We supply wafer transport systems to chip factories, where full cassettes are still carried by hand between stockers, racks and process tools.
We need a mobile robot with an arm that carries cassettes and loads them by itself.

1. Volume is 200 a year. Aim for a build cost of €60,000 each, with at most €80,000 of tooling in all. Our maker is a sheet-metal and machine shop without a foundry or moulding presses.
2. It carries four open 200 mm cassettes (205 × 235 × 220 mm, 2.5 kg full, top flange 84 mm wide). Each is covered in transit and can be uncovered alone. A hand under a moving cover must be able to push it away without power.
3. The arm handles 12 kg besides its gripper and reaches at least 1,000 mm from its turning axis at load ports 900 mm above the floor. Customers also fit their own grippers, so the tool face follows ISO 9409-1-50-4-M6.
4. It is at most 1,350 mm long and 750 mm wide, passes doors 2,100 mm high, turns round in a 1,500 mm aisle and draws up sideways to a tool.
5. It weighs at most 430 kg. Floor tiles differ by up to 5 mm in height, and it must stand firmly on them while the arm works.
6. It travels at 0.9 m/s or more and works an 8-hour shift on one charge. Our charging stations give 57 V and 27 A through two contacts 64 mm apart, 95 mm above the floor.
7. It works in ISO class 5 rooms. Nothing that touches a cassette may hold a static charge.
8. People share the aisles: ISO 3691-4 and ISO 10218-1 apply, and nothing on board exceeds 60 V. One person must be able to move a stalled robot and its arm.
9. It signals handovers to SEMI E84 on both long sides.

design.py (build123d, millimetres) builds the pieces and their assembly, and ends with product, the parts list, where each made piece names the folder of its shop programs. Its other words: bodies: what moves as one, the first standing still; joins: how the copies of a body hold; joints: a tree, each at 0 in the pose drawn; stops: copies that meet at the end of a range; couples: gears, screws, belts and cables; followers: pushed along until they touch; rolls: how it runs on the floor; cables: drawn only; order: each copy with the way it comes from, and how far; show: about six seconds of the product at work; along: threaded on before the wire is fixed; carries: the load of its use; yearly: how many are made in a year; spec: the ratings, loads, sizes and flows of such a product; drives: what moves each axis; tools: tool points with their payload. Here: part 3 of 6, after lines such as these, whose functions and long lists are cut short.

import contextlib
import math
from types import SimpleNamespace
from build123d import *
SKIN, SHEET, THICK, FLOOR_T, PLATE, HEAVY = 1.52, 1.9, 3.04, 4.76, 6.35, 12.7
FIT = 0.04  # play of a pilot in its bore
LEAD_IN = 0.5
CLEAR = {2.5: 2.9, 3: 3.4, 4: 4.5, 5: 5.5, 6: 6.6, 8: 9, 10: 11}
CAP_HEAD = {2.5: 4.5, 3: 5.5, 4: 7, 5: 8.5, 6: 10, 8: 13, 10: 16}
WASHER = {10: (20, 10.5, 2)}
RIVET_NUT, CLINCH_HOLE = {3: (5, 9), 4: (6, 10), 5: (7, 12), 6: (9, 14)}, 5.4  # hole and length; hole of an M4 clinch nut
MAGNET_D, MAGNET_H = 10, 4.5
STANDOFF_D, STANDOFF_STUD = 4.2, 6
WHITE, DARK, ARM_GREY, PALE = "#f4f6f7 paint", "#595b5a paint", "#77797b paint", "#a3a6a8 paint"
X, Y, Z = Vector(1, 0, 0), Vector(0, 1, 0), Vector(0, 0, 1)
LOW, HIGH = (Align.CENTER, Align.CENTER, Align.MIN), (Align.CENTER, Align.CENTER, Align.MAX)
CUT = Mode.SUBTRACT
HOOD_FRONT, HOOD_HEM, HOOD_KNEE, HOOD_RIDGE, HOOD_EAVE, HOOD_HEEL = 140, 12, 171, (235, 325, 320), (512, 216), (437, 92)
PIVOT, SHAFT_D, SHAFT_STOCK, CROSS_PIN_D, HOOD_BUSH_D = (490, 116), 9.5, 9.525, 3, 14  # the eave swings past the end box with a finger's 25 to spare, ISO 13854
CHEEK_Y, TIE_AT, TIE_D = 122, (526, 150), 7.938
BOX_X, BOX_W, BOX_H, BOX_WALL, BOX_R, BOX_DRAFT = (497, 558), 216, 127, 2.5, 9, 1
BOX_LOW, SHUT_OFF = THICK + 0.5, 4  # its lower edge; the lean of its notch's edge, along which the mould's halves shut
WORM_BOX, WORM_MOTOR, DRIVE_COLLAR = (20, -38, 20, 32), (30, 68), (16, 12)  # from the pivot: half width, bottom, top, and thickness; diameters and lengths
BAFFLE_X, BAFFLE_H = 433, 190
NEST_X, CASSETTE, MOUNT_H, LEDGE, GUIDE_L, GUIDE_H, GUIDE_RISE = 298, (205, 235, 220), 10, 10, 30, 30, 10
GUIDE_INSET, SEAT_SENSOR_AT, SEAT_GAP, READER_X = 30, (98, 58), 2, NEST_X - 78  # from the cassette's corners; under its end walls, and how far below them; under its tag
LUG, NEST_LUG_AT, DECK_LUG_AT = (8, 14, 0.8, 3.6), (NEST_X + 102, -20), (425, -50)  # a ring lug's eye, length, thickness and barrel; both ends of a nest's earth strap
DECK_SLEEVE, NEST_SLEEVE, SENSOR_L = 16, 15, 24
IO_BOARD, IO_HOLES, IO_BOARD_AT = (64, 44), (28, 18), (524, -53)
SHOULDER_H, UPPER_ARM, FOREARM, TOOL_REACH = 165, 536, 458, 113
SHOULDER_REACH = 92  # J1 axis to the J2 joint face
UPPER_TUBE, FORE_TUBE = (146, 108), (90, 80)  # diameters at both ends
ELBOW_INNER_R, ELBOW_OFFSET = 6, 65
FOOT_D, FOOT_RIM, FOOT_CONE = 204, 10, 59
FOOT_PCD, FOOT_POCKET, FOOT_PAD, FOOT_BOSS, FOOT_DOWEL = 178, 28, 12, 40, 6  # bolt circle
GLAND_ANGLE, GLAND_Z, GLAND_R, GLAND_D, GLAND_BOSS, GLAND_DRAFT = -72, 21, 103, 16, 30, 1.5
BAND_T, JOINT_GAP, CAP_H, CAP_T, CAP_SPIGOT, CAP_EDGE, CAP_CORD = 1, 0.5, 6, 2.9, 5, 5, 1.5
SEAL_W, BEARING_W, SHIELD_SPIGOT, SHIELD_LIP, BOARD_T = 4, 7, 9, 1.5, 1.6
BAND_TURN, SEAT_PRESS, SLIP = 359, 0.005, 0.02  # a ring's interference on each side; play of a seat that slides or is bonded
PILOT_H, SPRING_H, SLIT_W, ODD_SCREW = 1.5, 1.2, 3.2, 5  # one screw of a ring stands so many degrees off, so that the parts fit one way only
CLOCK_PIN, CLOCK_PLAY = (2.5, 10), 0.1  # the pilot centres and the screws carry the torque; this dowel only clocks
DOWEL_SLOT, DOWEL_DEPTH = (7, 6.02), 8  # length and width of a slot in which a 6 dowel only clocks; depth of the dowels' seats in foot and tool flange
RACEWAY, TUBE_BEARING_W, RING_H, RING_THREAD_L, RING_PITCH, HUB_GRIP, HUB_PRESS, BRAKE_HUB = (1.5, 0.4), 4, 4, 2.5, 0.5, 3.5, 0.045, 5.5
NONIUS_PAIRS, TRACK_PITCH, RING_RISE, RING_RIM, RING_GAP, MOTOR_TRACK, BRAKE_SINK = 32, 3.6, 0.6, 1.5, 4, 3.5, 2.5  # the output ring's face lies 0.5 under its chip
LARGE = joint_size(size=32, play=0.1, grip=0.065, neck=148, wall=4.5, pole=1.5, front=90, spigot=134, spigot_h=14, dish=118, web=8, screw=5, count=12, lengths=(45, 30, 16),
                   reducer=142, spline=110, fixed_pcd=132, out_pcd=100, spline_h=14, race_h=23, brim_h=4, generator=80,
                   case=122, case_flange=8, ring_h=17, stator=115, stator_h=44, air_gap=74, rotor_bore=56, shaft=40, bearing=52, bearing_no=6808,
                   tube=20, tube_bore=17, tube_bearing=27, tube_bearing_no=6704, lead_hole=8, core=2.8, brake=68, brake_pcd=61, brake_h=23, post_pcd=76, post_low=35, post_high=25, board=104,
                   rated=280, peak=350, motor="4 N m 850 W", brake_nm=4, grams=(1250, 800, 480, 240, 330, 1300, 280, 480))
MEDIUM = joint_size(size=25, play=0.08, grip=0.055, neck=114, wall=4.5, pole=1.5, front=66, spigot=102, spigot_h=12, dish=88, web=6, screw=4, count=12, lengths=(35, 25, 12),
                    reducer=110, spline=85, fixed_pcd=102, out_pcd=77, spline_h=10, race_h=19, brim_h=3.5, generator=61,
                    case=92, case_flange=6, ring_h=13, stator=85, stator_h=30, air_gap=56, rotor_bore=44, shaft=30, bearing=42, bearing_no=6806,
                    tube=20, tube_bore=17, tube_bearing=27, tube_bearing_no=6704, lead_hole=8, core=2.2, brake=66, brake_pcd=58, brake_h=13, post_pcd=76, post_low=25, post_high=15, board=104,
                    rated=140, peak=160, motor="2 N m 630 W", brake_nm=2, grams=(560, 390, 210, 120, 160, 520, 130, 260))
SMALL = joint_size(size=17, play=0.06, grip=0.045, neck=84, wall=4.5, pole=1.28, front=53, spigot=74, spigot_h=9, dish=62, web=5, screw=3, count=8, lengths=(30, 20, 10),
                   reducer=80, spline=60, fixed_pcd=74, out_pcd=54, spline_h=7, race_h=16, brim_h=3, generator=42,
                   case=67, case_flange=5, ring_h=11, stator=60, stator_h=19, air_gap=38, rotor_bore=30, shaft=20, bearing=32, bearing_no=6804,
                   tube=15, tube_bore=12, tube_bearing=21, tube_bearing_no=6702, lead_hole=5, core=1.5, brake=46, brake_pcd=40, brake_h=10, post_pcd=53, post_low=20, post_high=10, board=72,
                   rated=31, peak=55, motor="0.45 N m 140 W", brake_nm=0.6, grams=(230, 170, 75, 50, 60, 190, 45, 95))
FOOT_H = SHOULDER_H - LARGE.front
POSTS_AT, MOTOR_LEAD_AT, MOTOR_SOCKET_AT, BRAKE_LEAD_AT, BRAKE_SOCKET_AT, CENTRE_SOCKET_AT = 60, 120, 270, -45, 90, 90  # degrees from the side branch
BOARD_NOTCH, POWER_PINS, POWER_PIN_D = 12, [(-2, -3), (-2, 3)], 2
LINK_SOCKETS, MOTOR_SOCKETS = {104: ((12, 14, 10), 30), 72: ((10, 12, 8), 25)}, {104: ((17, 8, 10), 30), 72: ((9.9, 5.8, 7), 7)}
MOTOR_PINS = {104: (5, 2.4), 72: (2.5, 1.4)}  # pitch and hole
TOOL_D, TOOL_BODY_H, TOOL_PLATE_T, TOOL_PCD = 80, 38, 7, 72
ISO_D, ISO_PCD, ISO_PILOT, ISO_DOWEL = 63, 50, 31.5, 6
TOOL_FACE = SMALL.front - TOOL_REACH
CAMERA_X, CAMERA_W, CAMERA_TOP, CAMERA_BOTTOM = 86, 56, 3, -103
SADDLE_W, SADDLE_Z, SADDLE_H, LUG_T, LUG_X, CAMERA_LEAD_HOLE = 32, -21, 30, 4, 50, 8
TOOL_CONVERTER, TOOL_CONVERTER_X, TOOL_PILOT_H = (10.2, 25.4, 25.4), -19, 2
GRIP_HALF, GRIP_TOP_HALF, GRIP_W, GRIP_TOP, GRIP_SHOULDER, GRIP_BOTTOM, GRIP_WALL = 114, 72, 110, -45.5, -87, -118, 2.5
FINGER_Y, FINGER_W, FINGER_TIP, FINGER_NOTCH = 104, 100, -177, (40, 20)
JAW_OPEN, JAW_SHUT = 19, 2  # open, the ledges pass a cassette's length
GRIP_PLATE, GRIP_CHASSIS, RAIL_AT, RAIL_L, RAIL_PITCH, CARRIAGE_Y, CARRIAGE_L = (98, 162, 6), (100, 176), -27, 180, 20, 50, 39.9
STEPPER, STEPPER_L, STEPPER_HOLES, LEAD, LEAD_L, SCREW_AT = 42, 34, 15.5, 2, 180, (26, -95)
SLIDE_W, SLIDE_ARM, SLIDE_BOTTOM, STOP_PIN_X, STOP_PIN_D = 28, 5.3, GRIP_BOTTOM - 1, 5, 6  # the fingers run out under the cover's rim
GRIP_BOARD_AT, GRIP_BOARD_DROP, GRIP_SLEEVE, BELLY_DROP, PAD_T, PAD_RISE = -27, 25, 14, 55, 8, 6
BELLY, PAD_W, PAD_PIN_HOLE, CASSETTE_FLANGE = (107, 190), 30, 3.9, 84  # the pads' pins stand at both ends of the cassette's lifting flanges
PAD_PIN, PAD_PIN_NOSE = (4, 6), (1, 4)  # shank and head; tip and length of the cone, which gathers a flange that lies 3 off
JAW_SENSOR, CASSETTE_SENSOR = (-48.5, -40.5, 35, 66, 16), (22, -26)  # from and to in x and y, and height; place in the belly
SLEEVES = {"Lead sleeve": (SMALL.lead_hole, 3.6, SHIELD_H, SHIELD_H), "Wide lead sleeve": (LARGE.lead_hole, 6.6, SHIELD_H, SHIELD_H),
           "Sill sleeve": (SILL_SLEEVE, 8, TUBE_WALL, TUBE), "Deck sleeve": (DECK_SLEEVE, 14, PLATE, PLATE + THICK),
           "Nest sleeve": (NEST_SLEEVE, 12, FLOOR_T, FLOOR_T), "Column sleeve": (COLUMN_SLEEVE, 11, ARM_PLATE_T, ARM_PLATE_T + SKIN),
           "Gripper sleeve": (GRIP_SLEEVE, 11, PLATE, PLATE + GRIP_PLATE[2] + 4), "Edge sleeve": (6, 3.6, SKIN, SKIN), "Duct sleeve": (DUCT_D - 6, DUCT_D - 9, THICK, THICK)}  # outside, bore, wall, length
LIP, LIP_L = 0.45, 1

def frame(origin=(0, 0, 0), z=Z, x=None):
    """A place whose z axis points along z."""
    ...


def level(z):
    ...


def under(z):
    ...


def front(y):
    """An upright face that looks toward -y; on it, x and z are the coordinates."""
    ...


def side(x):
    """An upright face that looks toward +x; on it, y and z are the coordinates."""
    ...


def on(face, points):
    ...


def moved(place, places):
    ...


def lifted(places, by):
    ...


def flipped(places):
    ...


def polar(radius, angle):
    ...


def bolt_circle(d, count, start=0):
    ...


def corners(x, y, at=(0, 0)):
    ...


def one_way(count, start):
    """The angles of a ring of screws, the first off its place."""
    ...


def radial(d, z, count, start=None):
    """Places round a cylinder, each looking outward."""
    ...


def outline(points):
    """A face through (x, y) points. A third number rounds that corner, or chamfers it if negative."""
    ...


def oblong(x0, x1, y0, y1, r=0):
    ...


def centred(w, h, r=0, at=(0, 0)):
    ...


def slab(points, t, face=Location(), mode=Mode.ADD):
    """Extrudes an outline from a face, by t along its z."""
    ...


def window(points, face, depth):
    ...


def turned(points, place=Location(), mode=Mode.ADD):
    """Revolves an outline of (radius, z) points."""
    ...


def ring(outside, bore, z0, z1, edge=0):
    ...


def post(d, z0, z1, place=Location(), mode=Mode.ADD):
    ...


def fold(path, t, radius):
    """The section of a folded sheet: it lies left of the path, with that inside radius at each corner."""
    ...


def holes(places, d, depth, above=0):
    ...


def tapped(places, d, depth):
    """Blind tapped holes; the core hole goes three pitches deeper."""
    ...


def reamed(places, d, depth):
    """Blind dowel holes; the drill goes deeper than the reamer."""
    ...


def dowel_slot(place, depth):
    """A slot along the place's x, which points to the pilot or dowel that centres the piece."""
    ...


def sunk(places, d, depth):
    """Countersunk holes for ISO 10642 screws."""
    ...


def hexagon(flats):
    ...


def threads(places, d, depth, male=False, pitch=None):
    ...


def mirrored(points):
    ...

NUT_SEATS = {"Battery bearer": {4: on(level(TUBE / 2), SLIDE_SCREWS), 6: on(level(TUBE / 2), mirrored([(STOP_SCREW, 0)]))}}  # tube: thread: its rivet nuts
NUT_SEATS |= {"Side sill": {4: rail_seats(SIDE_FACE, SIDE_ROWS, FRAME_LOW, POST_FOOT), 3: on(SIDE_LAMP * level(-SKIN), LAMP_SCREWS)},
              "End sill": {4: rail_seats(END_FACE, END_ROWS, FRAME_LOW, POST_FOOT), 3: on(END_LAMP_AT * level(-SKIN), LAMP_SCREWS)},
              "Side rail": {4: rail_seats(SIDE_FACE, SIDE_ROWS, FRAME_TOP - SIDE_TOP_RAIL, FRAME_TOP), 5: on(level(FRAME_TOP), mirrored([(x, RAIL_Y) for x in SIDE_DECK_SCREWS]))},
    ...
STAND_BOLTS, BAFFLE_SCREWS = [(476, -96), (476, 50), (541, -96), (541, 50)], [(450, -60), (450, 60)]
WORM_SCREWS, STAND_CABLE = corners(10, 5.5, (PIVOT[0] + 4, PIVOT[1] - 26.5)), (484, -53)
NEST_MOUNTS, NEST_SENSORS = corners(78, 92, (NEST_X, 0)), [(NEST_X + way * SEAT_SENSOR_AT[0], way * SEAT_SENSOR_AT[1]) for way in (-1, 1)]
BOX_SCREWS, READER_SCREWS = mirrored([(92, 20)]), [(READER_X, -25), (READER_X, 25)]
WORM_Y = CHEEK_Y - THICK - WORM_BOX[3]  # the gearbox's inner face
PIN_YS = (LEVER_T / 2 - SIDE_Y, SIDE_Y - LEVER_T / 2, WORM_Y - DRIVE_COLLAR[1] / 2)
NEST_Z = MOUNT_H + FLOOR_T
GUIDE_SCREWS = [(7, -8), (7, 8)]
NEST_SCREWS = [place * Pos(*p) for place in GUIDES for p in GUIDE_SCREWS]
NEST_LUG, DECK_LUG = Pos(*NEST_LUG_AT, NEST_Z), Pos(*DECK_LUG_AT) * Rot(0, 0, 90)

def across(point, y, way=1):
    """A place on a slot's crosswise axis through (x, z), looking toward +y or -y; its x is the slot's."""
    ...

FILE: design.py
def make_tie_rod():
    half = CHEEK_Y - THICK
    with BuildPart() as rod:
        post(TIE_D, -half, half)
        tapped([level(half), under(-half)], 4, 9)
    return rod.part


def make_baffle():
    with BuildPart() as baffle:
        slab(fold([(BAFFLE_X, BAFFLE_H), (BAFFLE_X, 0), (BAFFLE_X + 27, 0)], SKIN, SKIN), 2 * CHEEK_Y - 4, front(CHEEK_Y - 2))
        holes(on(level(SKIN), BAFFLE_SCREWS), CLEAR[4], SKIN)
    return baffle.part


def box_body(wall, low, back=0):
    """The end box's outside, or its room: it narrows toward its face, for draft."""
    x0, x1 = BOX_X[0] - back, BOX_X[1] - wall
    def section(x):
        less = wall + (x - BOX_X[0]) * math.tan(math.radians(BOX_DRAFT))
        half = BOX_W / 2 - less
        return side(x) * outline([(-half, low), (half, low), (half, BOX_H - less, BOX_R - less), (-half, BOX_H - less, BOX_R - less)])
    with BuildPart() as box:
        loft([section(x0), section(x1)])
        fillet([e for e in box.edges().group_by(Axis.X)[-1] if e.center().Z > low + 1], BOX_R - 2 - wall)
    return box.part


def box_notch(reach):
    """The plan of the notch that clears the gearmotor, out to that y."""
    back, floor, edge = BOX_X[0] - 1, PIVOT[0] + WORM_BOX[0] + 1, WORM_Y - 1
    return [(back, edge - (floor - back) * math.tan(math.radians(SHUT_OFF))), (floor, edge), (floor, reach), (back, reach)]


def box_openings():
    slab(box_notch(BOX_W / 2 + 1), BOX_H + 1, mode=CUT)
    holes(on(side(BOX_X[1]), BOX_SCREWS), CLEAR[4], BOX_WALL)


def make_end_box():
    outside, room = box_body(0, BOX_LOW), box_body(BOX_WALL, 0, 1)
    with BuildPart() as box:
        add(outside)
        add(room, mode=CUT)
        box_openings()
    return box.part


WORM_THREADS = [across(point, CHEEK_Y - THICK) for point in WORM_SCREWS]


def make_hood_gearmotor():
    (x, z), (half, bottom, top, t), (d, length) = PIVOT, WORM_BOX, WORM_MOTOR
    with BuildPart() as motor:
        slab(oblong(x - half, x + half, z + bottom, z + top, 4), t, front(WORM_Y + t))
        turned([(0, 0), (d / 2, 0), (d / 2, -length, -1), (0, -length)], Pos(x, WORM_Y + t / 2, z + bottom))
        holes([across(PIVOT, WORM_Y + t)], DRIVE_COLLAR[0] + 0.1, t)
        holes(WORM_THREADS, 4, 8)
    return motor.part


def make_hood_motor_shaft():
    d, length = DRIVE_COLLAR
    with BuildPart() as shaft:
        turned(ring(d, SHAFT_D, WORM_Y - length, WORM_Y + WORM_BOX[3] - 0.5, 0.3))
        holes([frame((0, d / 2, PIN_YS[-1]), Y)], CROSS_PIN_D, d)
    return shaft.part


def make_io_board():
    with BuildPart() as board:
        slab(centred(*IO_BOARD, 2), BOARD_T)
        holes(on(level(BOARD_T), corners(*IO_HOLES)), 3.2, BOARD_T)
    return board.part


IO_SOCKETS = {"supply": ("Signal socket", Pos(-14, -17, BOARD_T)), "reader": ("Reader socket", Pos(0, -17, BOARD_T)), "motor": ("Signal socket", Pos(14, -17, BOARD_T)),
              **{f"sensor {k + 1}": ("Sensor socket", Pos(11 * (k - 1.5), 17, BOARD_T)) for k in range(4)}}
SOCKET_PINS = {"Signal socket": (4, 2), "Reader socket": (2, 2), "Sensor socket": (3, 1)}  # columns and rows


def make_carrier_plate():
    top = level(NEST_Z)
    with BuildPart() as plate:
        slab(centred(CASSETTE[0] + 32, CASSETTE[1] + 32, 12, (NEST_X, 0)), -FLOOR_T, top)
        sunk(on(top, NEST_MOUNTS), 4, FLOOR_T)
        holes(NEST_SCREWS, CLEAR[4], FLOOR_T)
        holes(on(top, READER_SCREWS), 3, FLOOR_T)
        holes(on(top, NEST_SENSORS), 8, FLOOR_T)
        holes(on(top, [(READER_X, 0)]), NEST_SLEEVE, FLOOR_T)
        holes([NEST_LUG], 4, FLOOR_T)
    return plate.part


GUIDE_SECTION = [(-14, 0), (14, 0), (14, GUIDE_H), (GUIDE_RISE * math.tan(math.pi / 6), GUIDE_H), (0, GUIDE_H - GUIDE_RISE), (0, LEDGE), (-14, LEDGE)]


def make_cassette_guide():
    with BuildPart() as guide:
        slab(GUIDE_SECTION, GUIDE_L, front(GUIDE_L / 2))
        tapped(on(under(0), GUIDE_SCREWS), 4, 13)
    return guide.part


def make_ring_lug():
    eye, length, t, barrel = LUG
    with BuildPart() as lug:
        post(eye, 0, t)
        slab(oblong(0, length, -barrel / 2, barrel / 2), t)
        slab(centred(barrel, barrel, 1, (0, barrel / 2)), length / 2, side(length / 2))
        holes([level(t)], 4.3, t)
    return lug.part


def make_nest_mount():
    with BuildPart() as mount:
        turned([(0, -6), (2, -6), (2, 0), (7.5, 0), (7.5, MOUNT_H), (2, MOUNT_H), (2, MOUNT_H - 6), (0, MOUNT_H - 6)])
    return mount.part


def make_hood_bumper():
    with BuildPart() as bumper:
        turned([(0, -6), (2, -6), (2, 0), (7.5, 0), (7, HOOD_HEM, 2), (0, HOOD_HEM)])
    return bumper.part


def make_proximity_sensor():
    with BuildPart() as sensor:
        turned([(0, -SENSOR_L), (4, -SENSOR_L, -0.6), (4, 0, -0.4), (0, 0)])
    return sensor.part


def make_rfid_reader():
    with BuildPart() as reader:
        slab(centred(40, 36, 4), 8)
        slab(centred(20, 60, 4), 3)
        post(NEST_SLEEVE + 2, 0, LIP_L + 0.5, mode=CUT)  # the lead's outlet
        holes(on(level(3), [(x - READER_X, y) for x, y in READER_SCREWS]), CLEAR[3], 3)
    return reader.part


# ---------------------------------------------------------------- arm links
ELBOW_AT = Pos(UPPER_ARM, 0, LARGE.front - MEDIUM.front) * Rot(0, 0, 180)  # J3 in the upper arm
WRIST_AT = Pos(FOREARM, 0, ELBOW_OFFSET - SMALL.front) * Rot(0, 0, 180)  # J4 in the forearm
SEAL_SEAT, CLOCK_DEPTH, CAP_BORE = JOINT_GAP + 1 + SEAL_W, 6, CAP_SPIGOT + 6  # the cap's seat is bored right through the cast lip, which the driver board passes


def branch_face(s, reach):
    """The end face of a barrel's side branch, looking outward."""
    return frame((reach, 0, s.front), X, Z)


def neck_screws(s):
    return radial(s.neck, -s.spigot_h / 2, s.count)


def barrel_room(s):
    """The cored inside of a barrel, with stock for the seats of reducer and cap."""
    seat, throat, taper = s.reducer / 2 - 2, s.case / 2 - 2, s.z_ring + (s.room - s.case) / 2
    return [(0, -1), (seat, -1), (seat, s.z_seat - 2), (throat, s.z_seat - 2), (throat, s.z_ring), (s.room / 2, taper),
            (s.room / 2, s.z_end - CAP_SPIGOT - 5), (seat, s.z_end - CAP_SPIGOT - 3), (seat, s.length), (0, s.length)]


def barrel_front(s, place=Location()):
    """Keeps a barrel's wall whole round the reducer, where a branch's core would cut it."""
    post(s.barrel, -2, s.z_ring, place, CUT)


def between_screws(s, pcd):
    """Where a dowel clocks a ring of screws."""
    return [polar(pcd / 2, 180 + 180 / s.count)]

def machine_barrel(s, place=Location()):
    r, seal, cap = s.reducer / 2, s.reducer / 2 + 1, s.z_end - CAP_BORE
    turned([(0, JOINT_GAP), (seal + LEAD_IN, JOINT_GAP), (seal, JOINT_GAP + LEAD_IN), (seal, SEAL_SEAT), (r, SEAL_SEAT), (r, s.z_seat),
            (s.case / 2 + 0.2, s.z_seat), (s.case / 2 + 0.2, s.z_ring + 3), (0, s.z_ring + 3)], place, CUT)
    turned([(0, cap), (r, cap), (r, s.z_end - LEAD_IN), (r + LEAD_IN, s.z_end), (0, s.z_end)], place, CUT)
    tapped(on(place * under(s.z_seat), bolt_circle(s.fixed_pcd, s.count)), s.screw, s.ring_h - s.screw - 1)
    reamed(moved(place, on(under(s.z_seat), between_screws(s, s.fixed_pcd))), CLOCK_PIN[0], CLOCK_DEPTH)


def machine_neck(s, face):
    r = s.spigot / 2
    turned([(0, 0), (r + LEAD_IN, 0), (r, -LEAD_IN), (r, -s.spigot_h), (0, -s.spigot_h)], face, CUT)
    sunk(moved(face, neck_screws(s)), s.screw, (s.neck - s.spigot) / 2 + 1)


def tee_skin(s, reach):
    with BuildPart() as skin:
        post(s.barrel, JOINT_GAP, s.z_end)
        post(s.neck, -reach, 0, branch_face(s, reach))
    return skin.part


def tee_core(s, reach):
    with BuildPart() as core:
        post(s.throat, -reach, 1, branch_face(s, reach))
        barrel_front(s)
        turned(barrel_room(s))
    return core.part


def make_tee(s, reach):
    skin, core = tee_skin(s, reach), tee_core(s, reach)
    with BuildPart() as tee:
        add(skin)
        add(core, mode=CUT)
        machine_barrel(s)
        machine_neck(s, branch_face(s, reach))
    return tee.part


def make_shoulder():
    return make_tee(LARGE, SHOULDER_REACH)


def make_wrist_housing():
    return make_tee(SMALL, SMALL.front)


def taper(d0, d1, x0, x1, z):
    with Locations(frame((x0, 0, z), X, Z)):
        Cone(d0 / 2, d1 / 2, x1 - x0, align=LOW)


def upper_arm_skin():
    with BuildPart() as skin:
        post(LARGE.barrel, JOINT_GAP, LARGE.z_end)
        taper(*UPPER_TUBE, 0, UPPER_ARM, LARGE.front)
        post(MEDIUM.barrel, JOINT_GAP, MEDIUM.z_end, ELBOW_AT)
    return skin.part


def upper_arm_core():
    with BuildPart() as core:
        taper(*(d - 2 * MEDIUM.wall for d in UPPER_TUBE), 0, UPPER_ARM, LARGE.front)
        for s, place in ((LARGE, Location()), (MEDIUM, ELBOW_AT)):
            barrel_front(s, place)
            turned(barrel_room(s), place)
    return core.part


def make_upper_arm():
    skin, core = upper_arm_skin(), upper_arm_core()
    with BuildPart() as arm:
        add(skin)
        add(core, mode=CUT)
        machine_barrel(LARGE)
        machine_barrel(MEDIUM, ELBOW_AT)
    return arm.part


ELBOW_X, ELBOW_Z = MEDIUM.neck / 2 + ELBOW_INNER_R, ELBOW_OFFSET - FORE_TUBE[0] / 2 - ELBOW_INNER_R  # the point that the elbow bends about


def elbow_bend(first_wall, last_wall):
    """A quarter turn from the neck into the tube, lofted through circles that fan about its inner corner."""
    sections = []
    for part in (0, 0.25, 0.5, 0.75, 1):
        eased, angle = part * part * (3 - 2 * part), math.radians(90 * part)
        r = (MEDIUM.neck + (FORE_TUBE[0] - MEDIUM.neck) * eased) / 2
        inward = Vector(math.cos(angle), 0, -math.sin(angle))
        plane = Plane(Vector(ELBOW_X, 0, ELBOW_Z) - inward * (ELBOW_INNER_R + r), x_dir=inward, z_dir=(math.sin(angle), 0, math.cos(angle)))
        sections.append(Face(Wire.make_circle(r - first_wall - (last_wall - first_wall) * eased, plane)))
    loft(sections)


def forearm_skin():
    with BuildPart() as skin:
        post(MEDIUM.neck, 0, ELBOW_Z)
        elbow_bend(0, 0)
        taper(*FORE_TUBE, ELBOW_X, FOREARM, ELBOW_OFFSET)
        post(SMALL.barrel, JOINT_GAP, SMALL.z_end, WRIST_AT)
    return skin.part


def forearm_core():
    neck_wall = (MEDIUM.neck - MEDIUM.throat) / 2
    with BuildPart() as core:
        post(MEDIUM.throat, -1, ELBOW_Z)
        elbow_bend(neck_wall, SMALL.wall)
        taper(*(d - 2 * SMALL.wall for d in FORE_TUBE), ELBOW_X, FOREARM, ELBOW_OFFSET)
        barrel_front(SMALL, WRIST_AT)
        turned(barrel_room(SMALL), WRIST_AT)
    return core.part


def make_forearm():
    skin, core = forearm_skin(), forearm_core()
    with BuildPart() as arm:
        add(skin)
        add(core, mode=CUT)
        machine_neck(MEDIUM, under(0))
        machine_barrel(SMALL, WRIST_AT)
    return arm.part


FOOT_BOLTS = bolt_circle(FOOT_PCD, 4, 45)
FOOT_DOWELS = [polar(FOOT_D / 2 - 7.5, angle) for angle in (0, 180)]
GLAND_AT = Rot(0, 0, GLAND_ANGLE) * frame((GLAND_R, 0, GLAND_Z), X) * Rot(-GLAND_DRAFT, 0, 0)


def foot_core():
    rim, throat = FOOT_D / 2, LARGE.throat / 2
    with BuildPart() as core:
        turned([(0, -3), (rim - 14, -3), (rim - 15, FOOT_RIM + 4), (throat + 1, FOOT_CONE), (throat, FOOT_H + 3), (0, FOOT_H + 3)])
        with Locations(*on(level(-4), FOOT_BOLTS)):
            Cone(FOOT_BOSS / 2 - 1, FOOT_BOSS / 2 + 1, FOOT_H, align=LOW, mode=CUT)
    return core.part


def foot_skin(stock=0):
    """The foot's outside as it is cast; stock stands on its sole, its neck's face and in its bolt pockets."""
    neck, rim, half = LARGE.neck / 2, FOOT_D / 2, GLAND_BOSS / 2
    with BuildPart() as foot:
        turned([(0, -stock), (rim, -stock), (rim - 0.3, FOOT_RIM), (neck, FOOT_CONE), (neck - 0.3, FOOT_H + stock), (0, FOOT_H + stock)])
        slab([(-half - 1, -GLAND_Z - 5), (half + 1, -GLAND_Z - 5), (half, half, 10), (-half, half, 10)], -GLAND_BOSS, GLAND_AT)
        split(bisect_by=Plane.XY.offset(-stock))
        with Locations(*on(level(FOOT_PAD + stock), FOOT_BOLTS)):
            Cone(FOOT_POCKET / 2 - 2, FOOT_POCKET / 2 - 0.5, FOOT_CONE - FOOT_PAD - stock, align=LOW, mode=CUT)
    return foot.part


def make_arm_foot():
    skin, core = foot_skin(), foot_core()
    with BuildPart() as foot:
        add(skin)
        add(core, mode=CUT)
        holes(on(level(FOOT_PAD), FOOT_BOLTS), CLEAR[10], FOOT_PAD)
        hole, slot = on(under(0), FOOT_DOWELS)
        reamed([hole], FOOT_DOWEL, DOWEL_DEPTH)
        dowel_slot(slot, DOWEL_DEPTH)
        holes([GLAND_AT], GLAND_D, 24)
        machine_neck(LARGE, level(FOOT_H))
    return foot.part


def make_arm_connector():
    with BuildPart() as connector:  # bulkhead socket with its plug in
        slab(hexagon(GLAND_D + 4), 5)
        turned([(0, -8), (GLAND_D / 2, -8), (GLAND_D / 2, 5), (GLAND_D / 2 + 2, 5), (GLAND_D / 2 + 2, 24, 4), (0, 24)])
    return connector.part


def make_band(s):
    """A hot-rolled strip over the neck's screws."""
    with BuildPart() as band:
        revolve(Plane.XZ * outline(ring(s.band, s.neck, -s.band_w, 0)), Axis.Z, revolution_arc=BAND_TURN)
    return band.part


# ---------------------------------------------------------------- inside a joint
MOTOR_RING_Z = -6.5  # the back of the motor's encoder ring, from its face


def board_posts(s):
    return bolt_circle(s.post_pcd, 3, POSTS_AT)


def shield_screws(s):
    return radial(s.case, s.z_shield + SHIELD_SPIGOT / 2, 4, 15)


def output_collar(s):
    """The end of a flange that seats on the circular spline and runs in the output seal."""
    return [(s.spigot / 2 - s.play / 2, s.web + 2, -LEAD_IN), (s.spline / 2 + FIT / 2, s.web + 2, -0.3), (s.spline / 2 + FIT / 2, s.web), (s.tube / 2 + SLIP / 2, s.web), (s.tube / 2 + SLIP / 2, 0, -0.3), (s.dish / 2, 0)]


def make_output_flange(s):
    with BuildPart() as part:
        turned([*output_collar(s), (s.dish / 2, -s.spigot_h, -LEAD_IN), (s.spigot / 2 - s.play / 2, -s.spigot_h, -LEAD_IN)])
        holes(on(under(0), bolt_circle(s.out_pcd, s.count)), CLEAR[s.screw], s.web)
        holes(on(under(0), between_screws(s, s.out_pcd)), CLOCK_PIN[0], s.web)
        holes(neck_screws(s), s.screw, (s.neck - s.dish) / 2 + 0.5)
    return part.part


def ring_thread(s, male):
    """The fine thread by which the output encoder ring is screwed on; with the ring off, the flange draws out."""
    return threads([level(s.z_rings * male)], s.tube - 1, RING_THREAD_L - 1.5 * RING_PITCH, male, RING_PITCH)


def make_cable_tube(s):
    r, bore, shoulder = s.tube / 2 - SLIP / 2, s.tube_bore / 2, s.z_rings - RING_THREAD_L
    with BuildPart() as tube:
        turned([(bore, -1.5, -LEAD_IN), (s.tube / 2 + 2, -1.5, -0.3), (s.tube / 2 + 2, 0), (r, 0), (r, shoulder - LEAD_IN), (s.tube / 2 - 0.5, shoulder), (s.tube / 2 - 0.5, s.z_rings, -0.3), (bore, s.z_rings, -0.3)])
    return tube.part


def make_motor_housing(s):
    """Its pilot in the flexspline's brim centres the rotor to the gear; its rim is clear of the barrel."""
    rim, end, floor = s.reducer / 2 - 0.2, s.z_shield + SHIELD_SPIGOT, s.z_bearing + BEARING_W
    pilot, nose, seal = s.spline / 2 - SLIP / 2, s.z_case - PILOT_H, s.bearing / 2 - 2
    with BuildPart() as case:
        turned([(s.shaft / 2 + 1, nose), (pilot, nose, -0.3), (pilot, s.z_case), (rim, s.z_case, -0.3), (rim, s.z_seat, -LEAD_IN), (s.case / 2, s.z_seat), (s.case / 2, end, -LEAD_IN),
                (s.stator / 2 + FIT / 2, end, -LEAD_IN), (s.stator / 2 + FIT / 2, s.z_stator), (s.stator / 2 - 2, s.z_stator), (s.stator / 2 - 2, floor), (s.seat / 2, floor, -0.3), (s.seat / 2, s.z_bearing),
                (seal, s.z_bearing, -0.3), (seal, s.z_case), (s.shaft / 2 + 1, s.z_case)])
        holes(on(under(s.z_case), bolt_circle(s.fixed_pcd, s.count)), CLEAR[s.screw], s.case_flange)
        holes(on(under(s.z_case), between_screws(s, s.fixed_pcd)), CLOCK_PIN[0] + CLOCK_PLAY, s.case_flange)
        sunk(shield_screws(s), 3, (s.case - s.stator) / 2 + 0.5)
    return case.part


def make_end_shield(s):
    """The rear bearing floats in it, against a wave spring. The motor's cores are laid in through a slit, plug and all."""
    spigot, lip, floor = (s.stator + FIT - s.play) / 2, s.z_shield + SHIELD_SPIGOT, s.z_shield + BEARING_W + SPRING_H
    with BuildPart() as shield:
        turned([(s.seat / 2, s.z_shield, -0.3), (spigot, s.z_shield, -LEAD_IN), (spigot, lip), (s.case / 2, lip), (s.case / 2, s.z_brake, -0.3), (s.bearing / 2 - 2, s.z_brake, -0.3), (s.bearing / 2 - 2, floor), (s.seat / 2, floor)])
        through = s.z_brake - s.z_shield
        holes(on(level(s.z_brake), board_posts(s)), 3, through)
        holes(on(level(s.z_brake), bolt_circle(s.brake_pcd, 3, 90)), 2.5, through)
        holes(on(level(s.z_brake), [polar(s.lead_r, MOTOR_LEAD_AT)]), s.lead_hole, through)
        window(oblong(s.lead_r, s.case, -SLIT_W / 2, SLIT_W / 2), level(s.z_brake) * Rot(0, 0, MOTOR_LEAD_AT), through)
        tapped(lifted(shield_screws(s), (s.stator - s.case) / 2), 3, 6)
    return shield.part


def make_rotor_shaft(s):
    r, bore, magnet = s.shaft / 2 + SEAT_PRESS, s.tube / 2 + 0.5, s.rotor_bore / 2 - FIT / 2
    collar, hub, shoulder = s.z_stator + 1, s.z_race + s.race_h / 2, s.race / 2 - 0.3
    stub, root = (s.stub + HUB_PRESS) / 2, s.z_tail - HUB_GRIP
    neck = [(s.hub_seat / 2, root), (stub, root)] if s.stub < s.shaft - 1 else []
    with BuildPart() as shaft:
        turned([(bore, s.z_nose, -0.3), (s.hub_seat / 2, s.z_nose, -LEAD_IN), (s.hub_seat / 2, hub), (r, hub, -0.3), (r, s.z_bearing + BEARING_W), (shoulder, s.z_bearing + BEARING_W), (shoulder, collar - 1),
                (magnet + 1.5, collar - 1), (magnet + 1.5, collar + 1), (magnet, collar + 1), (magnet, s.z_shield - 2, -LEAD_IN), (shoulder, s.z_shield - 2), (shoulder, s.z_shield), (r, s.z_shield), (r, s.z_brake, -0.3),
                (s.hub_seat / 2, s.z_brake), *neck, (stub, s.z_tail, -0.3), (bore, s.z_tail)])
    return shaft.part


def make_bearing_inner(s):
    z0 = (BEARING_W - RACEWAY[0]) / 2
    with BuildPart() as part:
        turned(ring(s.race, s.shaft, 0, BEARING_W, 0.3))
        turned(ring(s.race + 1, s.race - 2 * RACEWAY[1], z0, z0 + RACEWAY[0]), mode=CUT)
    return part.part


def make_bearing_outer(s):
    z0 = (BEARING_W - RACEWAY[0]) / 2 + 0.05
    with BuildPart() as part:  # its row of balls is a ridge in the inner ring's raceway
        turned(ring(s.bearing, s.race + 0.5, 0, BEARING_W, 0.3))
        turned(ring(s.race + 1, s.race - 2 * RACEWAY[1] + 0.1, z0, BEARING_W - z0))
    return part.part


def make_wave_spring(s):
    with BuildPart() as spring:  # at its fitted height, without its waves
        turned(ring(s.bearing - 0.5, s.bearing - 4.5, 0, SPRING_H))
    return spring.part


def make_encoder_hub(s):
    """Pressed on the rotor's end up to a step or to the brake's hub, it holds the bearing of the cable tube and the motor's encoder ring. z = 0 is the shaft's end."""
    seat, top, collar = s.tube_bearing / 2 - SEAT_PRESS, 0.5 + TUBE_BEARING_W, MOTOR_RING_Z + s.z_rings - s.z_tail
    with BuildPart() as hub:
        turned([(s.stub / 2, -HUB_GRIP, -0.3), (s.hub / 2, -HUB_GRIP, -0.3), (s.hub / 2, collar - 1), (s.hub / 2 + 1, collar - 1), (s.hub / 2 + 1, collar), (s.hub / 2, collar), (s.hub / 2, top, -0.3),
                (seat, top, -0.3), (seat, 0.5), (s.stub / 2, 0.5)])
    return hub.part


def make_stator(s):
    z0, z1 = s.z_stator, s.z_stator + s.stator_h
    with BuildPart() as stator:
        turned(ring(s.stator, s.air_gap + 1, z0, z1, 0.5))
        for face in (level(z1), under(z0)):  # gaps between the twelve coils
            with Locations(face), PolarLocations((s.stator + s.air_gap) / 4 - 2, 12, 15):
                Box((s.stator - s.air_gap) / 2 - 2, 2, 3, align=HIGH, mode=CUT)
    return stator.part


def make_magnet_ring(s):
    with BuildPart() as rotor:
        turned(ring(s.air_gap, s.rotor_bore, s.z_stator + 2, s.z_stator + s.stator_h - 2, 0.3))
    return rotor.part


def make_outer_race(s):
    with BuildPart() as race:
        turned(ring(s.reducer - s.play, s.spline + 4.2, s.z_race + JOINT_GAP, s.z_brim, 0.3))
        holes(on(level(s.z_brim), bolt_circle(s.fixed_pcd, s.count)), CLEAR[s.screw], s.race_h)
    return race.part


def race_threads(s):
    return on(under(s.z_race), bolt_circle(s.out_pcd, s.count))


def make_inner_race(s):
    with BuildPart() as race:
        turned(ring(s.spline + 4, s.generator + 4, s.z_race, s.z_brim - 1, 0.3))
        holes(race_threads(s), s.screw, 11)
    return race.part


def make_circular_spline(s):
    with BuildPart() as spline:
        turned(ring(s.spline, s.generator + 1.8, s.web, s.z_race, 0.3))
        holes(on(level(s.z_race), bolt_circle(s.out_pcd, s.count)), CLEAR[s.screw], s.spline_h)
        holes(on(under(s.web), between_screws(s, s.out_pcd)), CLOCK_PIN[0] + CLOCK_PLAY, s.spline_h)
    return spline.part


def make_flexspline(s):
    cup, rim = s.generator / 2 + 0.1, s.reducer / 2 - s.play / 2
    with BuildPart() as spline:
        turned([(cup, s.web + 0.5), (cup + 0.6, s.web + 0.5), (cup + 0.6, s.z_brim), (rim, s.z_brim), (rim, s.z_case), (s.spline / 2, s.z_case), (s.spline / 2, s.z_brim + 0.6), (cup, s.z_brim + 0.6)])
        holes(on(level(s.z_case), bolt_circle(s.fixed_pcd, s.count)), CLEAR[s.screw], s.brim_h)
    return spline.part


def make_wave_generator(s):
    bore, seal, hub = s.shaft / 2 - 0.5, s.shaft / 2 + 1, s.z_race + s.race_h / 2
    with BuildPart() as generator:
        turned([(seal, s.web + 1, -0.3), (s.generator / 2, s.web + 1, -0.3), (s.generator / 2, s.z_race, -0.3), (bore + 4, s.z_race), (bore + 4, hub), (bore, hub), (bore, s.web + 1 + SEAL_W), (seal, s.web + 1 + SEAL_W)])
    return generator.part


def make_brake_body(s):
    z0, z1, pocket = s.z_brake, s.z_brake + s.brake_h, s.brake_pcd / 2 - 3
    with BuildPart() as brake:
        turned([(s.shaft / 2 + 3, z0), (s.brake / 2, z0), (s.brake / 2, z1, -0.5), (s.shaft / 2 + 3, z1), (s.shaft / 2 + 3, z0 + 4.2), (pocket, z0 + 4.2), (pocket, z0 + 1.8), (s.shaft / 2 + 3, z0 + 1.8)])
        holes(on(level(z1), bolt_circle(s.brake_pcd, 3, 90)), CLEAR[2.5], s.brake_h)
        holes(on(level(z1), bolt_circle(s.brake_pcd, 3, 90)), CAP_HEAD[2.5] + 0.4, BRAKE_SINK)
    return brake.part


def make_brake_disc(s):
    z0, bore = s.z_brake, s.shaft / 2 - 0.5
    with BuildPart() as disc:
        turned([(bore, z0), (bore + 3, z0), (bore + 3, z0 + 2), (s.brake_pcd / 2 - 3.3, z0 + 2), (s.brake_pcd / 2 - 3.3, z0 + 4), (bore + 3, z0 + 4), (bore + 3, z0 + BRAKE_HUB), (bore, z0 + BRAKE_HUB)])
    return disc.part


def make_motor_encoder_ring(s):
    """A steel cup round the output ring. Its rim carries one track with the rotor's own poles, so its sensor reads the angle for commutation."""
    bore, rim, floor = (s.hub + FIT) / 2, s.motor_ring - MOTOR_TRACK, -RING_H - 0.5
    with BuildPart() as part:
        turned([(bore, MOTOR_RING_Z, -0.3), (s.motor_ring, MOTOR_RING_Z, -0.3), (s.motor_ring, 0), (rim, 0), (rim, floor), (bore, floor)])
    return part.part


def make_output_encoder_ring(s):
    """Master and nonius track lie on an unbroken face, 8 wide. Its plain bore centres it on the tube, and its cone sets the air gap."""
    r, rim = s.tube / 2, s.output_ring + RING_RIM
    with BuildPart() as part:
        turned([(r, -RING_H, -0.2), (rim, -RING_H), (rim, -RING_H / 2), (s.output_ring, -RING_H / 2), (s.output_ring, RING_RISE), (r - 0.5, RING_RISE), (r - 0.5, -RING_THREAD_L), (r, -RING_THREAD_L - LEAD_IN)])
        for at in mirrored([(rim, 0)]):  # notches in the steel hub, for a pin socket
            window(centred(2 * RING_RIM - 0.4, 3, 0, at), level(-RING_H / 2), RING_H / 2)
    return part.part


def driver_outline(s):
    """The driver board's notch for the cable that comes up beside the motor."""
    return oblong(s.board / 4 + LINK_SOCKETS[s.board][0][0] / 2 + 6, s.board, -BOARD_NOTCH / 2, BOARD_NOTCH / 2, 2)


def make_driver_board(s):
    with BuildPart() as board:
        turned(ring(s.board, s.tube_bore, 0, BOARD_T))
        window(driver_outline(s), level(BOARD_T), BOARD_T)
        holes(on(level(BOARD_T), board_posts(s)), 3.2, BOARD_T)
        holes([driver_sockets(s)[name] * Pos(x, y) for name in ("centre", "rim") for x, y in POWER_PINS], POWER_PIN_D, BOARD_T)
        pitch, hole = MOTOR_PINS[s.board]
        holes([driver_sockets(s)["motor"] * Pos(pitch * k, 0, 0) for k in (-1, 0, 1)], hole, BOARD_T)
    return board.part


def driver_sockets(s):
    """The four sockets on a driver board; each looks along its own +x or, below the board, +z."""
    return {"centre": Rot(0, 0, CENTRE_SOCKET_AT) * Pos(s.tube_bore / 2 + s.board / 5, 0, BOARD_T) * Rot(0, 0, 180),
            "rim": Pos(s.board / 2 - s.board / 4, 0, BOARD_T),
            "motor": Rot(0, 0, MOTOR_SOCKET_AT) * frame((s.post_pcd / 2 + 0.5, 0, 0), -Z, Y),
            "brake": Rot(0, 0, BRAKE_SOCKET_AT) * frame((s.post_pcd / 2 + 2.5, 0, 0), -Z, Y)}


def make_link_socket(s):
    """With two slim plugs, for power and for signals, each of which passes a cable tube and the gap beside a motor."""
    length, w, h = LINK_SOCKETS[s.board][0]
    with BuildPart() as socket:
        slab(oblong(-length / 2, length / 2 - 2, -w / 2, w / 2), h)
        for z in (0.1, h / 2 + 0.1):
            slab(oblong(length / 2 - 2, length / 2, 0.8 - w / 2, w / 2 - 0.8), h / 2 - 0.2, level(z))
    return socket.part


def make_motor_socket(s):
    with BuildPart() as socket:
        Box(*MOTOR_SOCKETS[s.board][0], align=LOW)
    return socket.part


def make_lead_socket(pins):
    with BuildPart() as socket:
        Box(2.5 * pins + 2.4, 5.8, 7, align=LOW)
    return socket.part


def make_joint_cap(s):
    r, inner, z0 = s.reducer / 2 - s.play, s.length - CAP_T, s.z_end - CAP_SPIGOT
    groove = r + s.play - 0.8 * CAP_CORD
    with BuildPart() as cap:
        turned([(0, inner), (r - 3, inner), (r - 3, z0), (r, z0, -LEAD_IN), (r, z0 + 1.5), (groove, z0 + 1.5), (groove, z0 + 3.6), (r, z0 + 3.6), (r, s.z_end), (s.barrel / 2, s.z_end), (s.barrel / 2, s.length, CAP_EDGE), (0, s.length)])
        sunk(on(level(s.length), board_posts(s)), 3, CAP_T)
    return cap.part


# ---------------------------------------------------------------- end module and camera
SADDLE_SCREWS = on(side(CAMERA_X - CAMERA_W / 2), [(0, SADDLE_Z + dz) for dz in (-9.5, 9.5)])
LUG_SCREWS = [frame((LUG_X, way * (SADDLE_W / 2 + LUG_T), SADDLE_Z + dz), Y * way) for way in (1, -1) for dz in (-9, 9)]
TOOL_SCREWS = [polar(TOOL_PCD / 2, angle) for angle in one_way(6, 30)]
ISO_BOLTS, ISO_PIN = bolt_circle(ISO_PCD, 4, 45), [polar(ISO_PCD / 2, 90)]


def make_tool_body():
    s = SMALL
    with BuildPart() as body:
        turned([*output_collar(s), (s.dish / 2, -TOOL_BODY_H, -LEAD_IN), (TOOL_D / 2, -TOOL_BODY_H, -0.3), (TOOL_D / 2, 0, -0.3), (s.spigot / 2 - s.play / 2, 0)])
        holes(on(under(0), bolt_circle(s.out_pcd, s.count)), CLEAR[s.screw], s.web)
        holes(on(under(0), between_screws(s, s.out_pcd)), CLOCK_PIN[0], s.web)
        tapped(on(under(-TOOL_BODY_H), TOOL_SCREWS), 3, 7)
        holes(SADDLE_SCREWS, 4, CAMERA_X - CAMERA_W / 2 - s.dish / 2 + 1)
        holes([frame((TOOL_D / 2, 0, SADDLE_Z), X)], CAMERA_LEAD_HOLE, (TOOL_D - s.dish) / 2 + 1)
    return body.part


def make_tool_flange():
    back, shoulder = -TOOL_BODY_H, -TOOL_BODY_H - TOOL_PLATE_T
    pilot = SMALL.dish / 2 - FIT / 2
    with BuildPart() as part:
        turned([(7, back + TOOL_PILOT_H, -LEAD_IN), (pilot, back + TOOL_PILOT_H, -LEAD_IN), (pilot, back), (TOOL_D / 2, back, -0.3), (TOOL_D / 2, shoulder, -0.3), (ISO_D / 2, shoulder), (ISO_D / 2, TOOL_FACE, -LEAD_IN),
                (ISO_PILOT / 2, TOOL_FACE, -LEAD_IN), (ISO_PILOT / 2, TOOL_FACE + 6), (7, TOOL_FACE + 6, -LEAD_IN)])
        sunk(on(under(shoulder), TOOL_SCREWS), 3, TOOL_PLATE_T)
        tapped(on(under(TOOL_FACE), ISO_BOLTS), 6, 12)
        reamed(on(under(TOOL_FACE), ISO_PIN), ISO_DOWEL, DOWEL_DEPTH)
    return part.part


def make_tool_converter():
    with BuildPart() as converter:
        slab(centred(*TOOL_CONVERTER[:2], 1, (TOOL_CONVERTER_X, 0)), TOOL_CONVERTER[2], level(TOOL_PILOT_H - TOOL_BODY_H))
    return converter.part


def make_camera_saddle():
    face, bottom = CAMERA_X - CAMERA_W / 2, SADDLE_Z - SADDLE_H / 2
    with BuildPart() as saddle:
        slab(oblong(TOOL_D / 2 - 5, face, -SADDLE_W / 2, SADDLE_W / 2), SADDLE_H, level(bottom))
        post(TOOL_D, bottom, bottom + SADDLE_H, mode=CUT)
        sunk(SADDLE_SCREWS, 4, face - TOOL_D / 2 + 1)
        holes([frame((face, 0, SADDLE_Z), X)], CAMERA_LEAD_HOLE, face - TOOL_D / 2 + 1)
        tapped(lifted(LUG_SCREWS, -LUG_T), 3, 7)
    return saddle.part


def make_wrist_camera():
    centre = Pos(CAMERA_X, 0, 0)
    with BuildPart() as camera:
        slab([(x + CAMERA_X, y, 8 if x < 0 else 22) for x, y in corners(CAMERA_W / 2, CAMERA_W / 2)], CAMERA_TOP - CAMERA_BOTTOM, level(CAMERA_BOTTOM))
        fillet(camera.edges().group_by(Axis.Z)[-1], 7)
        for y in (-SADDLE_W / 2, SADDLE_W / 2 + LUG_T):
            slab(oblong(LUG_X - 5, CAMERA_X - CAMERA_W / 2 + 2, SADDLE_Z - SADDLE_H / 2, SADDLE_Z + SADDLE_H / 2), LUG_T, front(y))
        holes(LUG_SCREWS, CLEAR[3], LUG_T)
        turned(ring(44, 22, CAMERA_BOTTOM, CAMERA_BOTTOM + 2), centre, CUT)  # ring light
        post(16, CAMERA_BOTTOM, CAMERA_BOTTOM + 4, centre, CUT)  # lens
        post(12, CAMERA_TOP, CAMERA_TOP + 2, centre * Pos(-14, 0, 0))  # teach button
    return camera.part


# ---------------------------------------------------------------- gripper
CHASSIS_TOP = TOOL_FACE - GRIP_PLATE[2]
GRIP_UNDER = CHASSIS_TOP - PLATE
CARRIAGE_Z = GRIP_UNDER - 10
JAW_GRIP = round(CASSETTE[0] / 2 - (FINGER_Y - THICK - PAD_T), 1)  # where the pads meet a cassette
RAIL_HOLES, COVER_BOSSES, CHASSIS_SCREWS = [(RAIL_AT, k * RAIL_PITCH) for k in range(-4, 5)], corners(42, 58), corners(43, 72)
RAIL_SCREWS = [RAIL_HOLES[k] for k in (0, 3, 5, 8)]
STEPPER_FOOT, BELLY_POSTS = [(12, 28), (40, 28)], [(42, -25), (8, -27), (0, 13)]
CHASSIS_STUDS = BELLY_POSTS + corners(*IO_HOLES[::-1], (GRIP_BOARD_AT, 0))
GRIP_BOARD = frame((GRIP_BOARD_AT, 0, GRIP_UNDER - GRIP_BOARD_DROP), -Z, Y)
CARRIAGE_SCREWS, FINGER_SCREWS, NUT_SCREWS = corners(7.5, 8, (RAIL_AT, 0)), [(0, -8), (0, 8)], [(SCREW_AT[0] + u, SCREW_AT[1]) for u in (-8, 8)]
PAD_XS, PAD_Z, PAD_SCREWS = (-35, 35), FINGER_TIP + 9, mirrored([(4.5, 4.5)])
PAD_PINS = mirrored([((CASSETTE_FLANGE + 1 + PAD_PIN[1]) / 2 - PAD_XS[1], 0.5)])
JAW_SENSOR_SCREWS = [(sum(JAW_SENSOR[:2]) / 2, JAW_SENSOR[2] + dy) for dy in (4, 14)]
BELLY_Z = GRIP_UNDER - BELLY_DROP
CASSETTE_SENSOR_Z = BELLY_Z - SKIN - 5


def from_below(points, z):
    return [frame((*p, z), -Z) for p in points]


def make_gripper_plate():
    w, length, t = GRIP_PLATE
    low = under(CHASSIS_TOP)
    with BuildPart() as plate:
        slab(centred(w, length, 6), -t, level(TOOL_FACE))
        turned([(0, TOOL_FACE), (ISO_PILOT / 2 - FIT / 2, TOOL_FACE), (ISO_PILOT / 2 - FIT / 2, TOOL_FACE + 4, -LEAD_IN), (0, TOOL_FACE + 4)])
        holes([low], GRIP_SLEEVE + 2, t + 4)
        sunk(on(low, ISO_BOLTS), 6, t)
        dowel_slot(low * Pos(*ISO_PIN[0]) * Rot(0, 0, 90), t)
        holes(on(low, CHASSIS_SCREWS), 4, t)
        holes(from_below(COVER_BOSSES + CHASSIS_STUDS, CHASSIS_TOP), CLEAR[3], t + 4)
    return plate.part


def make_gripper_chassis():
    """Carries the whole mechanism, which drops out on it and bares the flange's bolts. Its windows end the jaws' travel."""
    top, r = level(CHASSIS_TOP), STOP_PIN_D / 2
    with BuildPart() as chassis:
        slab(centred(*GRIP_CHASSIS, 6), -PLATE, top)
        for way in (-1, 1):
            window(oblong(-14, 30, *sorted((way * (CARRIAGE_Y - JAW_SHUT - r), way * (CARRIAGE_Y + JAW_OPEN + r))), 4), top, PLATE)
        holes([top], GRIP_SLEEVE, PLATE)
        holes(on(top, COVER_BOSSES), 7, PLATE)
        holes(on(top, RAIL_SCREWS + STEPPER_FOOT + CHASSIS_STUDS + JAW_SENSOR_SCREWS), 3, PLATE)
        sunk(from_below(CHASSIS_SCREWS, GRIP_UNDER), 4, PLATE)
    return chassis.part


def gripper_shape(wall):
    half, lean = GRIP_HALF - wall, wall * math.tan(math.pi / 8)
    with BuildPart() as shape:
        slab([(-half, GRIP_BOTTOM - wall), (half, GRIP_BOTTOM - wall), (half, GRIP_SHOULDER - lean, 8 - wall), (GRIP_TOP_HALF - lean, GRIP_TOP - wall, 8 - wall),
              (lean - GRIP_TOP_HALF, GRIP_TOP - wall, 8 - wall), (-half, GRIP_SHOULDER - lean, 8 - wall)], GRIP_W - 2 * wall, side(wall - GRIP_W / 2))
        fillet([e for k in (0, -1) for e in shape.edges().group_by(Axis.X)[k] if e.center().Z > GRIP_BOTTOM + 1], 4 - wall)
    return shape.part


def make_gripper_cover():
    outside, room = gripper_shape(0), gripper_shape(GRIP_WALL)
    with BuildPart() as cover:
        add(outside)
        add(room, mode=CUT)
        for at in COVER_BOSSES:
            post(9, TOOL_FACE, GRIP_TOP - 1, Pos(*at))
        holes(on(under(TOOL_FACE), COVER_BOSSES), 2.3, 10)
        holes([level(GRIP_TOP)], ISO_D + 1, GRIP_WALL)
    return cover.part


def make_jaw_rail():
    with BuildPart() as rail:  # miniature rail, size 9
        slab(centred(9, RAIL_L, 0, (RAIL_AT, 0)), -6.5, level(GRIP_UNDER))
        holes(on(under(GRIP_UNDER - 6.5), RAIL_HOLES), 3.5, 6.5)
        holes(on(under(GRIP_UNDER - 6.5), RAIL_HOLES), 6, 3.5)
    return rail.part


def make_jaw_carriage():
    with BuildPart() as carriage:  # the long one of size 9
        slab(centred(20, CARRIAGE_L, 1, (RAIL_AT, 0)), 8, level(CARRIAGE_Z))
        slab(centred(9.1, CARRIAGE_L + 1, 0, (RAIL_AT, 0)), 5, level(GRIP_UNDER - 6.55), CUT)
        holes(on(under(CARRIAGE_Z), CARRIAGE_SCREWS), 3, 3.2)
    return carriage.part


def make_jaw_slide():
    tip, arm = RAIL_AT - 12, CARRIAGE_Z - SLIDE_ARM
    with BuildPart() as slide:
        slab([(tip, CARRIAGE_Z, 1), (40, CARRIAGE_Z, 2), (40, SLIDE_BOTTOM, 2), (-8, SLIDE_BOTTOM, 2), (-8, arm, 5), (tip, arm, 1)], SLIDE_W, front(SLIDE_W / 2))
        holes(on(under(arm), CARRIAGE_SCREWS), CLEAR[3], SLIDE_ARM)
        holes(on(front(-SLIDE_W / 2), [SCREW_AT]), 10.3, SLIDE_W)
        tapped([across(p, SLIDE_W / 2, way) for p in NUT_SCREWS for way in (-1, 1)], 3, 8)
        tapped(on(under(SLIDE_BOTTOM), FINGER_SCREWS), 4, 10)
        reamed([Pos(STOP_PIN_X, 0, CARRIAGE_Z)], STOP_PIN_D, 10)
    return slide.part


def make_stepper():
    with BuildPart() as motor:
        slab([(x, y, -4) for x, y in corners(STEPPER / 2, STEPPER / 2)], -STEPPER_L)
        post(22, 0, 2)
        post(8.1, -STEPPER_L, 2, mode=CUT)
        holes(on(level(0), corners(STEPPER_HOLES, STEPPER_HOLES)), 3, 4.5)
    return motor.part


def make_jaw_screw():
    with BuildPart() as screw:
        turned([(0, -LEAD_L / 2), (4, -LEAD_L / 2, -1), (4, LEAD_L / 2, -1), (0, LEAD_L / 2)])
    return screw.part


def make_jaw_nut():
    with BuildPart() as nut:
        turned([(4.03, -11.5), (5.1, -11.5, -LEAD_IN), (5.1, 0), (11, 0), (11, 3.5), (4.03, 3.5)])
        holes(on(level(3.5), mirrored([(8, 0)])), CLEAR[3], 3.5)
    return nut.part


def make_stepper_bracket():
    x, z = SCREW_AT
    face = across(SCREW_AT, STEPPER_L / 2 + THICK)
    with BuildPart() as bracket:
        slab(fold([(STEPPER_FOOT[0][1] + 5, GRIP_UNDER), (STEPPER_L / 2, GRIP_UNDER), (STEPPER_L / 2, z - STEPPER / 2 + 1)], THICK, THICK), STEPPER, side(x - STEPPER / 2))
        holes([face], 22.3, THICK)
        holes(on(face, corners(STEPPER_HOLES, STEPPER_HOLES)), CLEAR[3], THICK)
        holes(on(level(GRIP_UNDER), STEPPER_FOOT), CLEAR[3], THICK)
    return bracket.part


def make_finger():
    w, (gap, deep) = FINGER_W / 2, FINGER_NOTCH
    with BuildPart() as finger:
        slab(fold([(FINGER_Y, FINGER_TIP), (FINGER_Y, SLIDE_BOTTOM), (CARRIAGE_Y - 15, SLIDE_BOTTOM)], THICK, THICK), FINGER_W, side(-w))
        face = frame((0, FINGER_Y, 0), Y, -X)
        window(centred(gap, 2 * deep, 5, (0, FINGER_TIP)), face, THICK)
        holes(on(face, [(x + u, PAD_Z + v) for x in PAD_XS for u, v in PAD_SCREWS]), CLEAR[3], THICK)
        holes(on(level(SLIDE_BOTTOM), [(x, y + CARRIAGE_Y) for x, y in FINGER_SCREWS]), CLEAR[4], THICK)
    return finger.part


PAD_SECTION = [(0, -9), (-PAD_T - PAD_RISE, -9), (-PAD_T - PAD_RISE, -3 - PAD_RISE * math.tan(math.pi / 6)), (-PAD_T, -3), (-PAD_T, 9), (0, 9)]  # a ledge that goes under the cassette's flange


def make_finger_pad():
    with BuildPart() as pad:
        slab(PAD_SECTION, PAD_W, side(-PAD_W / 2))
        holes(on(front(-PAD_T), PAD_SCREWS), 3, PAD_T)
        holes(on(front(-PAD_T), PAD_PINS), PAD_PIN_HOLE, PAD_T)
    return pad.part

def make_pad_pin():
    (shank, head), (tip, cone), top = PAD_PIN, PAD_PIN_NOSE, PAD_T + PAD_RISE
    with BuildPart() as pin:
        turned([(0, 0), (shank / 2, 0, -0.3), (shank / 2, PAD_T), (head / 2, PAD_T), (head / 2, top - cone), (tip / 2, top), (0, top)])
    return pin.part


def make_gripper_belly():
    """A tray under the whole lead screw and both jaws, which keeps their wear off the cassette."""
    half, rim = BELLY[0] / 2 - SKIN, GRIP_BOTTOM - 1
    with BuildPart() as belly:
        slab(fold([(half, rim), (half, BELLY_Z), (-half, BELLY_Z), (-half, rim)], SKIN, SKIN), BELLY[1], front(BELLY[1] / 2))
        holes(on(level(BELLY_Z), BELLY_POSTS), CLEAR[3], SKIN)
        holes(on(level(BELLY_Z), [CASSETTE_SENSOR]), 8.2, SKIN)
    return belly.part


def make_jaw_sensor():
    with BuildPart() as sensor:
        slab(oblong(*JAW_SENSOR[:4], 1), -JAW_SENSOR[4], level(GRIP_UNDER))
        holes(on(level(GRIP_UNDER), JAW_SENSOR_SCREWS), CLEAR[3], JAW_SENSOR[4])
    return sensor.part


# ---------------------------------------------------------------- the lists that the layout fills
PIECES, PLACES, BODIES = {}, {}, {"frame": []}
JOINS, JOINTS, COUPLES, FOLLOWERS, DRIVES, STOPS, CABLES, TOOLS = [], [], [], [], [], [], [], []
ORDER = [[]]
# Screws and studs in wheels, joints, drives and gripper have a locking patch, DIN 267-28
STANDARD = {"Cap screw": "ISO4762", "Button screw": "ISO7380", "Black screw": "ISO7380", "Sunk screw": "ISO10642", "Stud": "STUD", "Clinch standoff": "STANDOFF"}


def made(name, material, finish, **more):
    PIECES[name] = {"folder": name.lower().replace(" ", "_"), "material": material, "finish": finish, **more}
    return name


def bought(name, what, finish=None, grams=None, **more):
    PIECES[name] = {"bought": what, **({"finish": finish} if finish else {}), **({"grams": grams} if grams else {}), **more}
    return name


def standard(kind, d, length):
    return bought(f"{kind} M{d}x{length}", f"{STANDARD[kind]} M{d}x{length}", {"Black screw": "blackened steel", "Button screw": "steel", "Stud": WHITE if d == 4 else None}.get(kind))


def hex_standoff(d, length):
    ends = threads([level(0)], d, STANDOFF_STUD, male=True) + threads([level(length)], d, STANDOFF_STUD + 1)
    return bought(f"Hex standoff M{d}x{length}", f"hexagon standoff M{d} x {length}, male and female", "brass", material="brass C360", threads=ends)


def copy_at(name, place, body="frame"):
    PLACES.setdefault(name, []).append(place)
    BODIES.setdefault(body, []).append(f"{name}-{len(PLACES[name])}")
    return BODIES[body][-1]


def way_of(place, way=Z):
    return (Location((0, 0, 0), place.orientation) * Pos(way)).position


def step(names, way=None, travel=None, **more):
    ORDER[-1].append({"put": names, **({"from": [round(v, 6) for v in way], "travel": travel} if way else {}), **more})


def put(name, place, body="frame", way=Z, travel=60, join=None):
    """One copy and its step of assembly; way is in the copy's own axes. join: (other copies, kind)."""
    new = copy_at(name, place, body)
    step([new], way_of(place, way) if ORDER[-1] else None, travel)
    if join:
        JOINS.extend([new, other, join[-1]] for other in join[:-1])
    return new


def put_all(name, places, body="frame", way=Z, travel=30, join=None):
    """Copies that don't touch each other: one step for each direction."""
    names, ways = [copy_at(name, place, body) for place in places], {}
    for new, place in zip(names, places):
        ways.setdefault(tuple(round(v, 6) + 0 for v in way_of(place, way)), []).append(new)
        if join:
            JOINS.append([new, *join])
    for direction, some in ways.items():
        step(some, direction, travel)
    return names


def put_unit(parts, place, way=Z, travel=60):
    """The parts of one bought unit, each (name, body), in one step."""
    names = [copy_at(name, place, body) for name, body in parts]
    step(names, way_of(place, way) if ORDER[-1] else None, travel)
    return names


def screws(kind, d, length, places, body="frame", travel=0):
    return put_all(standard(kind, d, length), places, body, travel=travel or length + 2)


def sleeves(name, places, holder, body="frame"):
    """Rubber sleeves that line the holes where cables pass through metal."""
    outside, bore, wall, length = SLEEVES[name]
    put_all(bought(name, f"cable grommet {outside:g} x {bore:g}, for a wall of {wall:.1f}", "black rubber", material="rubber EPDM"), places, body, travel=length + 5, join=(holder, "snap"))


def nuts(d, places, body="frame"):
    return put_all(bought(f"Lock nut M{d}", f"ISO10511 M{d}"), places, body, travel=12)


def washers(d, places):
    """Gives the places of the screws on them."""
    put_all(bought(f"Washer M{d}", f"ISO7089 M{d}"), places, travel=5)
    return lifted(places, WASHER[d][2])


def clinch_nuts(seats, t, holder):
    """M4 nuts in the back of a sheet; the seats lie on the face that the screws come from."""
    put_all(bought("Clinch nut", "CLINCH M4"), flipped(lifted(seats, -t)), travel=5, join=(holder, "press"))


def rivet_nuts(name):
    """Sets the nuts in every copy of a tube."""
    for k, place in enumerate(PLACES[name]):
        for d, seats in NUT_SEATS[name].items():
            length = RIVET_NUT[d][1]
            nut = bought(f"Rivet nut M{d}", f"knurled rivet nut M{d} x {length}, low head", "zinc steel", threads=threads([level(1.2 * d - length)], d, 1.2 * d))
            put_all(nut, moved(place, seats), travel=length + 2, join=(f"{name}-{k + 1}", "crimp"))


def magnets(seats, holder, name="Pot magnet", kind="neodymium in a steel cup, 25 N"):
    bought(name, f"flat pot magnet {MAGNET_D} x {MAGNET_H}, {kind}", "steel")
    return put_all(name, flipped(seats), way=-Z, travel=8, join=(holder, "glue"))


@contextlib.contextmanager
def aside(name, way, travel):
    """What is put inside this block is built on the bench, and goes in as one."""
    ORDER.append([])
    yield
    steps = ORDER.pop()
    ORDER[-1].append({"group": name, "steps": steps})
    step([f"@{name}"], way if len(ORDER[-1]) > 1 else None, travel)


def hinge(name, parent, child, place, axis=Z, **more):
    JOINTS.append({"name": name, "type": "hinge", "on": parent, "moves": child, "at": list(place.position), "axis": list(way_of(place, axis)), **more})
